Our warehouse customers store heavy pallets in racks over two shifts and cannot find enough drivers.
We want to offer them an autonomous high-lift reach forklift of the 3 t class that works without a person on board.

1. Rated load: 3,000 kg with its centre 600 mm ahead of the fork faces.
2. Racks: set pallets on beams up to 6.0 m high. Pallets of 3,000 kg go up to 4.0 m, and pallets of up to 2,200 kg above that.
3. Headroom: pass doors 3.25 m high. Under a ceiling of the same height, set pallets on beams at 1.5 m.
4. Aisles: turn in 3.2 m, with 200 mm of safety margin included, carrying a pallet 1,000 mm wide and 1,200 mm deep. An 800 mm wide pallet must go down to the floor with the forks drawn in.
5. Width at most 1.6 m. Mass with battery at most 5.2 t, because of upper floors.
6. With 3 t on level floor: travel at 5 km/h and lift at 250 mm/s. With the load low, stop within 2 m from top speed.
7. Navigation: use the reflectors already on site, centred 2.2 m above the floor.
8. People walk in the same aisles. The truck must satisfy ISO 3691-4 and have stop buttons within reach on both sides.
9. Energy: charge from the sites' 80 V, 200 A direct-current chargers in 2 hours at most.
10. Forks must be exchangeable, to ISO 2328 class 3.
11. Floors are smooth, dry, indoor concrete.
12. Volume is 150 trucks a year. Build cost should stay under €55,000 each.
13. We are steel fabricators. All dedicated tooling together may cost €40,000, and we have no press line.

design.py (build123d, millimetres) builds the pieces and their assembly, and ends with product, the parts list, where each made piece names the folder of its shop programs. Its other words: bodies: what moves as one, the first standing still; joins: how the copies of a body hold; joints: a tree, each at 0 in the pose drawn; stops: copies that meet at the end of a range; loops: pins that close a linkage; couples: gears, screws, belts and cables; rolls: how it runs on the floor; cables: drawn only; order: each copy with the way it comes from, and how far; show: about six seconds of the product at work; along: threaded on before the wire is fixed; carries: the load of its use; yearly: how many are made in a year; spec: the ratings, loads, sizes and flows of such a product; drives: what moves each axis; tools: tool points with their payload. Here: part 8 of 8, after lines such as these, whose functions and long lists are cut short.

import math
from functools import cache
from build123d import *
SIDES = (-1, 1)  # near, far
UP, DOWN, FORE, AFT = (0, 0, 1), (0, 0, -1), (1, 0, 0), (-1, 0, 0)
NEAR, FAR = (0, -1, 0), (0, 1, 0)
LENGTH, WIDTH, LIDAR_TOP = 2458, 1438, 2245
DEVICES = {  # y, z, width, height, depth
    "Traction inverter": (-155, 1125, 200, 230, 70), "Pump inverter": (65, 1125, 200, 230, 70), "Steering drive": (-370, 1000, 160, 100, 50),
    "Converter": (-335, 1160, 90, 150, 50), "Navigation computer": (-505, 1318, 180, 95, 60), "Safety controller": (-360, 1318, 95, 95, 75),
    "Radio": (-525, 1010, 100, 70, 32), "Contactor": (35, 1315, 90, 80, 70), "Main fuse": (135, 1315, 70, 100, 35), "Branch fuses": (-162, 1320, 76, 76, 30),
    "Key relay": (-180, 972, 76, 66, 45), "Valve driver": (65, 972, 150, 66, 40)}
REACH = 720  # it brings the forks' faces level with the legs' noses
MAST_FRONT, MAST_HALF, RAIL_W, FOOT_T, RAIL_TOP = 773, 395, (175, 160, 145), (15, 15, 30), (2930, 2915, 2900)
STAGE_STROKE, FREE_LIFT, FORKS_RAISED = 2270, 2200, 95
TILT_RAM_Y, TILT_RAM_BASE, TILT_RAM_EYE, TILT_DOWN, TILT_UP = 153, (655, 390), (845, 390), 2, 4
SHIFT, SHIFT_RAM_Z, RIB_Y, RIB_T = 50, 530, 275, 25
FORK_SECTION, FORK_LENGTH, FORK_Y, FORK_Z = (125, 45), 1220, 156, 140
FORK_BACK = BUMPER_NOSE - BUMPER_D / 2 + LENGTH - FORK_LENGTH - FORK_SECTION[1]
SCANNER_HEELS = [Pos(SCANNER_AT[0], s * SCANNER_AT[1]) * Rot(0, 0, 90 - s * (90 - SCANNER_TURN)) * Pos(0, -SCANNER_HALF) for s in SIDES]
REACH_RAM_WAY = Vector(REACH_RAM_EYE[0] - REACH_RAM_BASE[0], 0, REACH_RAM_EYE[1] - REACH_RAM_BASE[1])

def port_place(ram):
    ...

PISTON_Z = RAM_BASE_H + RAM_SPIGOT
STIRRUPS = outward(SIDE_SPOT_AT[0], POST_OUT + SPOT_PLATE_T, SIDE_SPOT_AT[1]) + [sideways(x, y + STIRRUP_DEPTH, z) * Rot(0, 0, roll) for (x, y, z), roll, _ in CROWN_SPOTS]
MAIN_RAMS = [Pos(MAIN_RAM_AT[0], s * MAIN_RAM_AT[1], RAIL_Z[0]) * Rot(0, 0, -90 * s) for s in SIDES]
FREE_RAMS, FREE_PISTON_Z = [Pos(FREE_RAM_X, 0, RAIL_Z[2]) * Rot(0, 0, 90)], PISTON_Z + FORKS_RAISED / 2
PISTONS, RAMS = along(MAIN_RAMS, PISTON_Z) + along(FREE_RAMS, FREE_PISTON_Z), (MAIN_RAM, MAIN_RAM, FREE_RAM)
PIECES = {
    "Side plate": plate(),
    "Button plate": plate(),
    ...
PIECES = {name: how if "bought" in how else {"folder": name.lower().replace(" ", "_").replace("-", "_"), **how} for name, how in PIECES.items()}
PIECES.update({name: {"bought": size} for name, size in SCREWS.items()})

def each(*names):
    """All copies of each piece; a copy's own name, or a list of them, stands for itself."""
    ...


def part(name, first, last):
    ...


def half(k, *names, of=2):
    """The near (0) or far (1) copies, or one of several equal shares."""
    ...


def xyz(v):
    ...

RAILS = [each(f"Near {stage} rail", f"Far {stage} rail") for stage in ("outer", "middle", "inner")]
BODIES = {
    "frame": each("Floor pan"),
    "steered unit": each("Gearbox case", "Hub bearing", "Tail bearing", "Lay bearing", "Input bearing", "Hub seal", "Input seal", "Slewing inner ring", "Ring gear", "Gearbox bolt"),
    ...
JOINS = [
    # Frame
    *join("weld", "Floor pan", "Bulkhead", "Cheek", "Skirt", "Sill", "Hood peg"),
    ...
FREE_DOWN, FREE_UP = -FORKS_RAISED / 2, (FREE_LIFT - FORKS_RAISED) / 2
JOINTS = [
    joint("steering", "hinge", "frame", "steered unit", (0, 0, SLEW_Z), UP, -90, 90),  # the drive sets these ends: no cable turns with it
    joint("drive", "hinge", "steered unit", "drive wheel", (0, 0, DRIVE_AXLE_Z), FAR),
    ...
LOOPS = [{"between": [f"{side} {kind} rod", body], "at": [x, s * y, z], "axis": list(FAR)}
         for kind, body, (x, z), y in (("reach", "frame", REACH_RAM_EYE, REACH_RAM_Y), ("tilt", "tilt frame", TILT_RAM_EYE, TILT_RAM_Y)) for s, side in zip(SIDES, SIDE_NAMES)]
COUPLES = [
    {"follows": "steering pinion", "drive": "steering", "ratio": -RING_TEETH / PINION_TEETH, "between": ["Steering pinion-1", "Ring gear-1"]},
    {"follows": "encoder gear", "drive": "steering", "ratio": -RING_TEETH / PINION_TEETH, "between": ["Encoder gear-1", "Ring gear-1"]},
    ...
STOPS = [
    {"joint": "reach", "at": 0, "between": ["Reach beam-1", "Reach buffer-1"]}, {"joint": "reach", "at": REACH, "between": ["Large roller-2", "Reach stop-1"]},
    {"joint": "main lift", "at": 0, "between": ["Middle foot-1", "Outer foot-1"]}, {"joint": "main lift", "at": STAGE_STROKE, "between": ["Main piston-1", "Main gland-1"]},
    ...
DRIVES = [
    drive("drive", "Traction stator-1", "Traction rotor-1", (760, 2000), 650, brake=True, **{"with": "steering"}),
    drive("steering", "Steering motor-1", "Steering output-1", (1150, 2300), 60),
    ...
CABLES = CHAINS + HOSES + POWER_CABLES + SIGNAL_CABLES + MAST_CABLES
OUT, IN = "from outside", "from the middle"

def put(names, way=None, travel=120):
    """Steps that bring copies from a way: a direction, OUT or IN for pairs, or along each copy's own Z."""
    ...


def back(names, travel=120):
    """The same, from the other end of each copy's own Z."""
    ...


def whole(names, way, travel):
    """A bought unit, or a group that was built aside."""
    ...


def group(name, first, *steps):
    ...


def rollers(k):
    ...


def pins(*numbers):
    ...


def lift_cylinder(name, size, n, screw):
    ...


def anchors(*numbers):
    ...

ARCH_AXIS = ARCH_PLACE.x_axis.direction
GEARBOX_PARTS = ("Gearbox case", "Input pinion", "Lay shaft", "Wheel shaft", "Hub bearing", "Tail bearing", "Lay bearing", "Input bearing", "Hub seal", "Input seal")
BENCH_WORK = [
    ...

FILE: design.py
    *group("nose bumper", "Nose carrier", put("Nose bumper", AFT, 300)),
    *(s for n in (1, 2) for s in group(f"side bumper {n}", f"Side bumper-{n}", put(f"Side carrier-{n}", IN), put(f"Bumper plug-{n}"))),
    *group("drive wheel", "Drive rim", whole(("Drive tyre", "Drive tyre band"), FAR, 150)),
    *group("drive unit", each(*GEARBOX_PARTS), put("Ring gear"), whole(("Slewing outer ring", "Slewing inner ring"), UP, 60), put("Gearbox bolt")),
    *group("steering motor", each("Steering motor", "Steering output"), put(("Steering pinion", "End washer", "Pinion screw"), DOWN)),
    *group("pump unit", "Pump cradle", whole(("Pump stator", "Pump rotor", "Pump bearing", "Pump encoder"), UP, 60), put("Pump motor bolt", travel=40), put("Gear pump", DOWN, 180), put("Pump screw", travel=50)),
    *group("tank", "Oil tank", put(("Suction boss", "Suction fitting", "Well nut"))),
    *group("panel", "Panel", put((*DEVICES, "Device screw", "Standoff", "IO board", "Board screw"))),
    *(s for k, q in enumerate(SCANNER_HEELS) for s in group(f"scanner {k + 1}", f"Scanner bracket-{k + 1}", whole(tuple(half(k, "Scanner", "Scanner optics", of=3)), q.y_axis.direction, 40), put(half(k, "Scanner screw"), travel=20))),
    *group("load scanner", "Scanner plate", whole(("Scanner-3", "Scanner optics-3"), FORE, 30), put("Load scanner screw")),
    *group("reach carriage", "Reach base", put(("Reach beam", "Reach wall"), UP), put(("Reach side", "Clevis"), OUT), rollers(0), put(("Wire encoder-1", part("Encoder screw", 1, 2), "Manifold", "Manifold screw")),
           whole("@load scanner", FORE, 30), put("Scanner plate screw")),
    *lift_cylinder("near cylinder", "Main", 1, 1), *lift_cylinder("far cylinder", "Main", 2, 2), *lift_cylinder("free cylinder", "Free", 1, 3),
    *group("tilt frame", "Rub bar", put(("Tilt arm", "Arm spacer"), AFT), put(("Tilt web", "Rub pad", "Rub pad screw", "Pad nipple")), whole(("Shift barrel", "Shift rod"), FAR, 180), put("Shift screw")),
    *group("fork frame", "Fork plate", put(("Fork bar", "Frame rib"), AFT), put("Frame post", OUT), put((part("Tilt bush", 3, 4), part("Bush nipple", 3, 4), "Pallet camera", "Camera screw"), travel=60)),
    *group("fork carriage", "Carriage plate", put("Carriage lug", AFT), put("Carriage side", OUT), put("Tilt lug", AFT), rollers(3), put((part("Tilt bush", 1, 2), part("Bush nipple", 1, 2), "Diverter", "Diverter screw", "Carriage node", "Node screw"), travel=60), anchors(7, 8),
           *(whole((f"Tilt barrel-{n}", f"Tilt rod-{n}"), FORE, 250) for n in (1, 2)), pins(3, 4), whole("@tilt frame", FORE, 150), pins(7, 8), put("Tilt shim", FORE, 100), whole("@fork frame", FORE, 200),
           put("Tilt shaft", NEAR, 750), put(("Shaft set screw", "Shift rod bolt")),
           [{"put": [f"Shift hook-{k + 1}"], "path": [[0, 40 * s, 0], [0, 0, 60], [160, 0, 0]]} for k, s in enumerate(SIDES)], put("Shift hook screw", travel=36)),
    *group("crosshead", "Crosshead block", put(("Crosshead cheek", "Chain keeper"), OUT)),
    *group("free lift", "@free cylinder", whole("@crosshead", UP, 60), put("Crosshead bolt", travel=220), put("Sheave axle", NEAR, 200)),
    *group("inner stage", "Inner foot", put((RAILS[2], "Bottom tie"), UP), put(("Inner tie", "Inner lug", "Hose anchor"), AFT), put("Ram collar", FORE, 200), rollers(2),
           whole("@free lift", UP, 2900), put(("Free foot screw", "Free burst valve", "Slack switch", "Wire encoder-3", part("Encoder screw", 5, 6)), travel=40), anchors(3, 4, 5, 6), whole("@fork carriage", UP, 2800), put(("Carriage stop", "Carriage stop screw")),
           whole("@sheave 3", NEAR, 60), whole("@sheave 4", FAR, 60),
           put((part("Sheave shim", 5, 6), "Sheave clip"), OUT, 30), put("Hose pulley", FORE, 160), put("Pulley axle", NEAR, 120), put(("Pulley shim", part("Pulley clip", 2, 3)), OUT, 20)),
    *group("middle foot", "Middle foot", put("Lower tie", UP)),
    *group("middle stage", "Top tie", put(RAILS[1], FORE), put(("Ram bracket", "Ram gusset", "Sheave cheek", "Pulley stud"), AFT), rollers(1), put(("Mast pulley", "Pulley clip-1"), AFT),
           whole("@sheave 1", UP, 160), whole("@sheave 2", UP, 160), put(part("Sheave shim", 1, 4), UP, 160), put(("Sheave pin", "Sheave pin screw", "Keeper screw")),
           whole("@inner stage", DOWN, 2900), whole("@middle foot", DOWN, 170), put("Middle foot screw", DOWN), put(("Lower tie screw", "Tie dowel"), travel=40), put(("Stage stop", "Stage stop screw"))),
    *(s for n in (1, 2) for s in group(f"fork {n}", f"Fork-{n}", put((f"Upper hook-{n}", f"Lower hook-{n}"), AFT))),
    *group("backrest", "Backrest hoop", put(("Backrest rail", "Backrest bar", "Backrest stay"), AFT)),
    *group("mast", "Outer foot", put(RAILS[0], UP), put(("Trunnion pad", "Head plate", "Head patch", "Tube lug", "Hose guard"), OUT), put(("Ram saddle", "Head tube", "Head apron"), AFT), put("Head lug", DOWN), put("Head gusset", FORE),
           put("Cross tube", NEAR, 860), put("Tube cap"), anchors(1, 2), whole("@near cylinder", UP, 2900), whole("@far cylinder", UP, 2900), put(("Main foot screw", "Burst valve"), travel=40),
           put("Ram clamp", AFT, 100), put("Clamp screw", travel=40), put(("Rod socket", "Wire encoder-2", part("Encoder screw", 3, 4))), whole("@middle stage", UP, 2900), put("Rod bolt", travel=250),
           whole("@fork 1", NEAR, 280), whole("@fork 2", FAR, 280), put(("Fork lock", "Tip sensor", "Tip screw")), whole("@backrest", UP, 260), put("Backrest bolt")),
    *(s for k in (0, 1) for s in group(f"post {k + 1}", f"Post foot-{k + 1}", put(half(k, "Post side"), UP), put(half(k, "Post front"), AFT, 300), put(half(k, "Post back"), FORE, 300), put(half(k, "Spot plate"), OUT))),
    *group("arch", "Arch", whole("@post 1", -ARCH_AXIS, 40), whole("@post 2", -ARCH_AXIS, 40), put("Crown plate", UP), put("Aerial boss"), put(("Grommet", part("Small grommet", 1, 2)), travel=12), put(("Lidar post", half(0, "Platform screw")), travel=60), put(("Lamp hanger", "Hanger screw"), DOWN),
           *(whole((f"Spot stirrup-{n}", f"Spot lamp-{n}", f"Spot lens-{n}"), q.z_axis.direction, 10) + put(f"Stirrup screw-{n}", travel=20) for n, q in list(enumerate(STIRRUPS, 1))[::-1]), put("Aerial")),
    *group("lidar", "Lidar platform", whole(("Lidar base", "Lidar head", "Lidar window"), UP, 30), put("Lidar screw")),
    *group("console", "Console", put(("Display", "Display screw", "Pendant socket", "Reset button", "Key switch", "Stop button-5")), back(part("Panel nut", 5, 8))),
    *(s for n in (1, 2) for s in group(f"mast stop {n}", f"Stop bracket-{n}", put(f"Stop button-{n + 2}"), back(f"Panel nut-{n + 2}"))),
    *group("hood", "Hood", put(("Badge", "Fascia", "Light strip", "Lower strip"), AFT), put("Hood ledge", FORE), put(part("Small grommet", 3, 4), travel=12)),
]

LINE_WORK = [
    # The frame is welded, and takes its ballast, wheels and bumper
    {"put": ["Floor pan-1"]}, *put(("Skirt", "Hood peg", "Bulkhead", "Cheek", "Drive plate", "Shelf"), UP), *put(("Tank stop", "Reach lug"), AFT, 300), *put(("Leg plate", "Sill", "Slot roof", "Slot end"), OUT), *put("Reach rail", IN),
    *put(("Leg top", "Battery floor", "Front wall", "Tray bar", "Battery guide"), UP), *put("Side plate", OUT), *put(("Deck", "Cover rib", "Back plate"), UP), *put(("Button plate", "Hood tab", part("Shoulder tab", 1, 2)), OUT), *put(part("Shoulder tab", 3, 4), UP),
    *put("Keel ballast", FORE, 340), *put("Keel bolt"), *put("Corner ballast", AFT, 360), *put("Corner bolt"), *put("Wall ballast", FORE), *put(("Wall bolt", "Reach buffer", "Anti-tip foot", "Foot bolt")), *put(("Cable liner", "Hose liner"), travel=30),
    *whole("@load wheel 1", DOWN, 300), *whole("@load wheel 2", DOWN, 300), *put(("Load axle", "Axle screw"), travel=160),
    *(s for name in ("@nose bumper", "@side bumper 1", "@side bumper 2") for s in whole(name, DOWN, 140)), *put("Bumper screw"),
    # Drive, oil supply and electrics
    *whole("@drive unit", DOWN, 500), *put((part("Dowel", 1, 2), "Slewing bolt")), {"put": ["@drive wheel"], "path": [[0, -120, 0], [0, 0, -400]]}, *put("Wheel bolt", travel=40),
    *whole(("Traction stator", "Traction rotor", "Traction bearing", "Traction encoder"), UP, 100), *put("Motor bolt", travel=50),
    *whole(("Brake body", "Brake disc"), UP, 60), *put("Brake screw"), *whole("@steering motor", UP, 120), *whole(("Angle encoder", "Encoder gear"), UP, 120), *put(("Steering bolt", "Angle encoder screw", "Home switch", "Horn", part("Rubber mount", 1, 4)), travel=100),
    *whole("@pump unit", UP, 200), *put(("Cradle screw", part("Rubber mount", 5, 6)), travel=40), *put("Pump stay", UP, 80), *put("Stay screw", travel=30),
    *whole("@tank", UP, 470), *put("Tank strap", UP, 430), *put(("Strap screw", "Valve block", "Valve screw")), *put("Pressure sensor", travel=30),
    *put("Fan bracket", AFT, 300), *put("Fan foot screw"), *put("Fan guard-1", travel=40), *whole(("Fan frame", "Fan rotor", "Fan leads"), AFT, 200), *put(("Fan guard-2", "Fan screw"), travel=36), *whole("@panel", AFT, 340), *put("Panel screw"),
    *put("Return filter", travel=370), *put(("Filter screw", "Tank breather"), travel=130),
    *(step for k, (q, s) in enumerate(zip(SCANNER_HEELS, SIDES)) for step in ({"put": [f"@scanner {k + 1}"], "path": [[0, 0, 100], xyz(q.y_axis.direction * 250)]}, {"put": half(k, "Scanner foot screw"), "path": [[0, 0, 130], [0, 250 * s, 0]]})),

    # Reach carriage, mast and forks
    *whole("@reach carriage", FORE, 1500), *put((part("Dowel", 3, 4), "Reach stop", "Stop bolt")), *(s for n in (1, 2) for s in whole((f"Reach barrel-{n}", f"Reach rod-{n}"), -REACH_RAM_WAY.normalized(), 980)), *pins(1, 2, 5, 6),
    *whole("@mast", UP, 1400), *put(("Mast pin", "Pin bolt", "Pin cap")), *put("Mast bolt", travel=1500),
    *put(("Beacon bracket", "Turn lamp bracket"), OUT), *put("Lamp bracket screw"),
    *(s for k in (0, 1) for s in whole(tuple(half(k, "Beacon base", "Beacon dome")), UP, 30) + whole(tuple(half(k, "Turn lamp base", "Turn lamp lens")), UP, 30)), *put(("Beacon nut", "Turn lamp nut", "Rail nipple"), travel=30),
    *whole("@mast stop 1", NEAR, 60), *whole("@mast stop 2", FAR, 60), *put("Stop bracket screw"),
    # Battery, arch and covers
    *put(part("Stop button", 1, 2)), *({"put": [f"Panel nut-{k + 1}"], "path": [[0, -45 * s, 0], [-70, 0, -150], [0, 200 * s, 0]]} for k, s in enumerate(SIDES)), *({"put": [copy], "path": [[0, 0, 40], [0, -1300, 0]]} for copy in each("Tray roller")[::-1]),
    *put("Battery", NEAR, 1300), *put(("Battery door", "Blind door"), OUT), *put(("Door screw", "Charging socket", "Socket screw", "Retainer", "Retainer screw")),
    *whole("@arch", UP, 100), *put("Post bolt", travel=40), *whole("@lidar", UP, 40), *put(half(1, "Platform screw")), *whole("@console", UP, 60), *put("Console screw"),
    *put("Near shoulder", NEAR, 160), *put("Far shoulder", FAR, 160), *put((part("Cover washer", 3, 6), "Shoulder screw")), *put("Top cover", UP, 100), *put("Top screw", travel=30), {"put": ["@hood"], "path": [[0, 0, 25], [-400, 0, 0]]}, *put((part("Cover washer", 1, 2), "Hood screw")),
    *put("Battery plug", travel=260),
]

SHOW = [
    {"move": {"steering": 50}, "seconds": 0.6}, {"move": {"steering": 0}, "seconds": 0.6}, {"move": {"drive": 240}, "seconds": 1},
    {"move": {"reach": REACH, "side shift": SHIFT}, "seconds": 1}, {"move": {"free lift": FREE_UP, "tilt": TILT_UP, "side shift": 0}, "seconds": 1.2},
    {"move": {"main lift": STAGE_STROKE / 2, "reach": 0}, "seconds": 1.4}, {"move": {"main lift": 0, "free lift": 0, "tilt": 0, "drive": 0}, "seconds": 1.6},
]

FLOWS = [{"of": "oil", "bar": 210, "in": xyz((q * port_place(ram) * Pos(0, 0, -16)).position), "out": xyz((q * Pos(0, 0, PISTON_Z - 2)).position), "bore": 8} for q, ram in zip(MAIN_RAMS + FREE_RAMS, RAMS)]

PAYLOAD_KG, LOAD_CENTRE = 3000, 600
product = {
    "name": "Driverless high-lift reach truck, 3 t",
    "yearly": 150,
    "pieces": PIECES,
    "bodies": BODIES,
    "joins": JOINS,
    "joints": JOINTS,
    "loops": LOOPS,
    "couples": COUPLES,
    "stops": STOPS,
    "drives": DRIVES,
    "tools": [{"on": "Fork-1", "at": [FORK_BACK + FORK_SECTION[1] + LOAD_CENTRE, 0, FORK_Z + FORK_SECTION[1]], "payload_kg": PAYLOAD_KG}],
    "rolls": {"along": list(FORE), "wheels": [["drive", "Drive tyre-1"], ["near load wheel", "Load tyre-1"], ["far load wheel", "Load tyre-2"]], "driven_by": "drive"},
    "cables": CABLES,
    "order": BENCH_WORK + LINE_WORK,
    "show": SHOW,
    "carries": [{"on": each("Fork"), "newtons": round(PAYLOAD_KG * 9.81)}],
    "spec": {"size": [LENGTH, WIDTH, RAIL_TOP[0]], "grams": 4660000, "volts": 80, "flows": FLOWS},
}
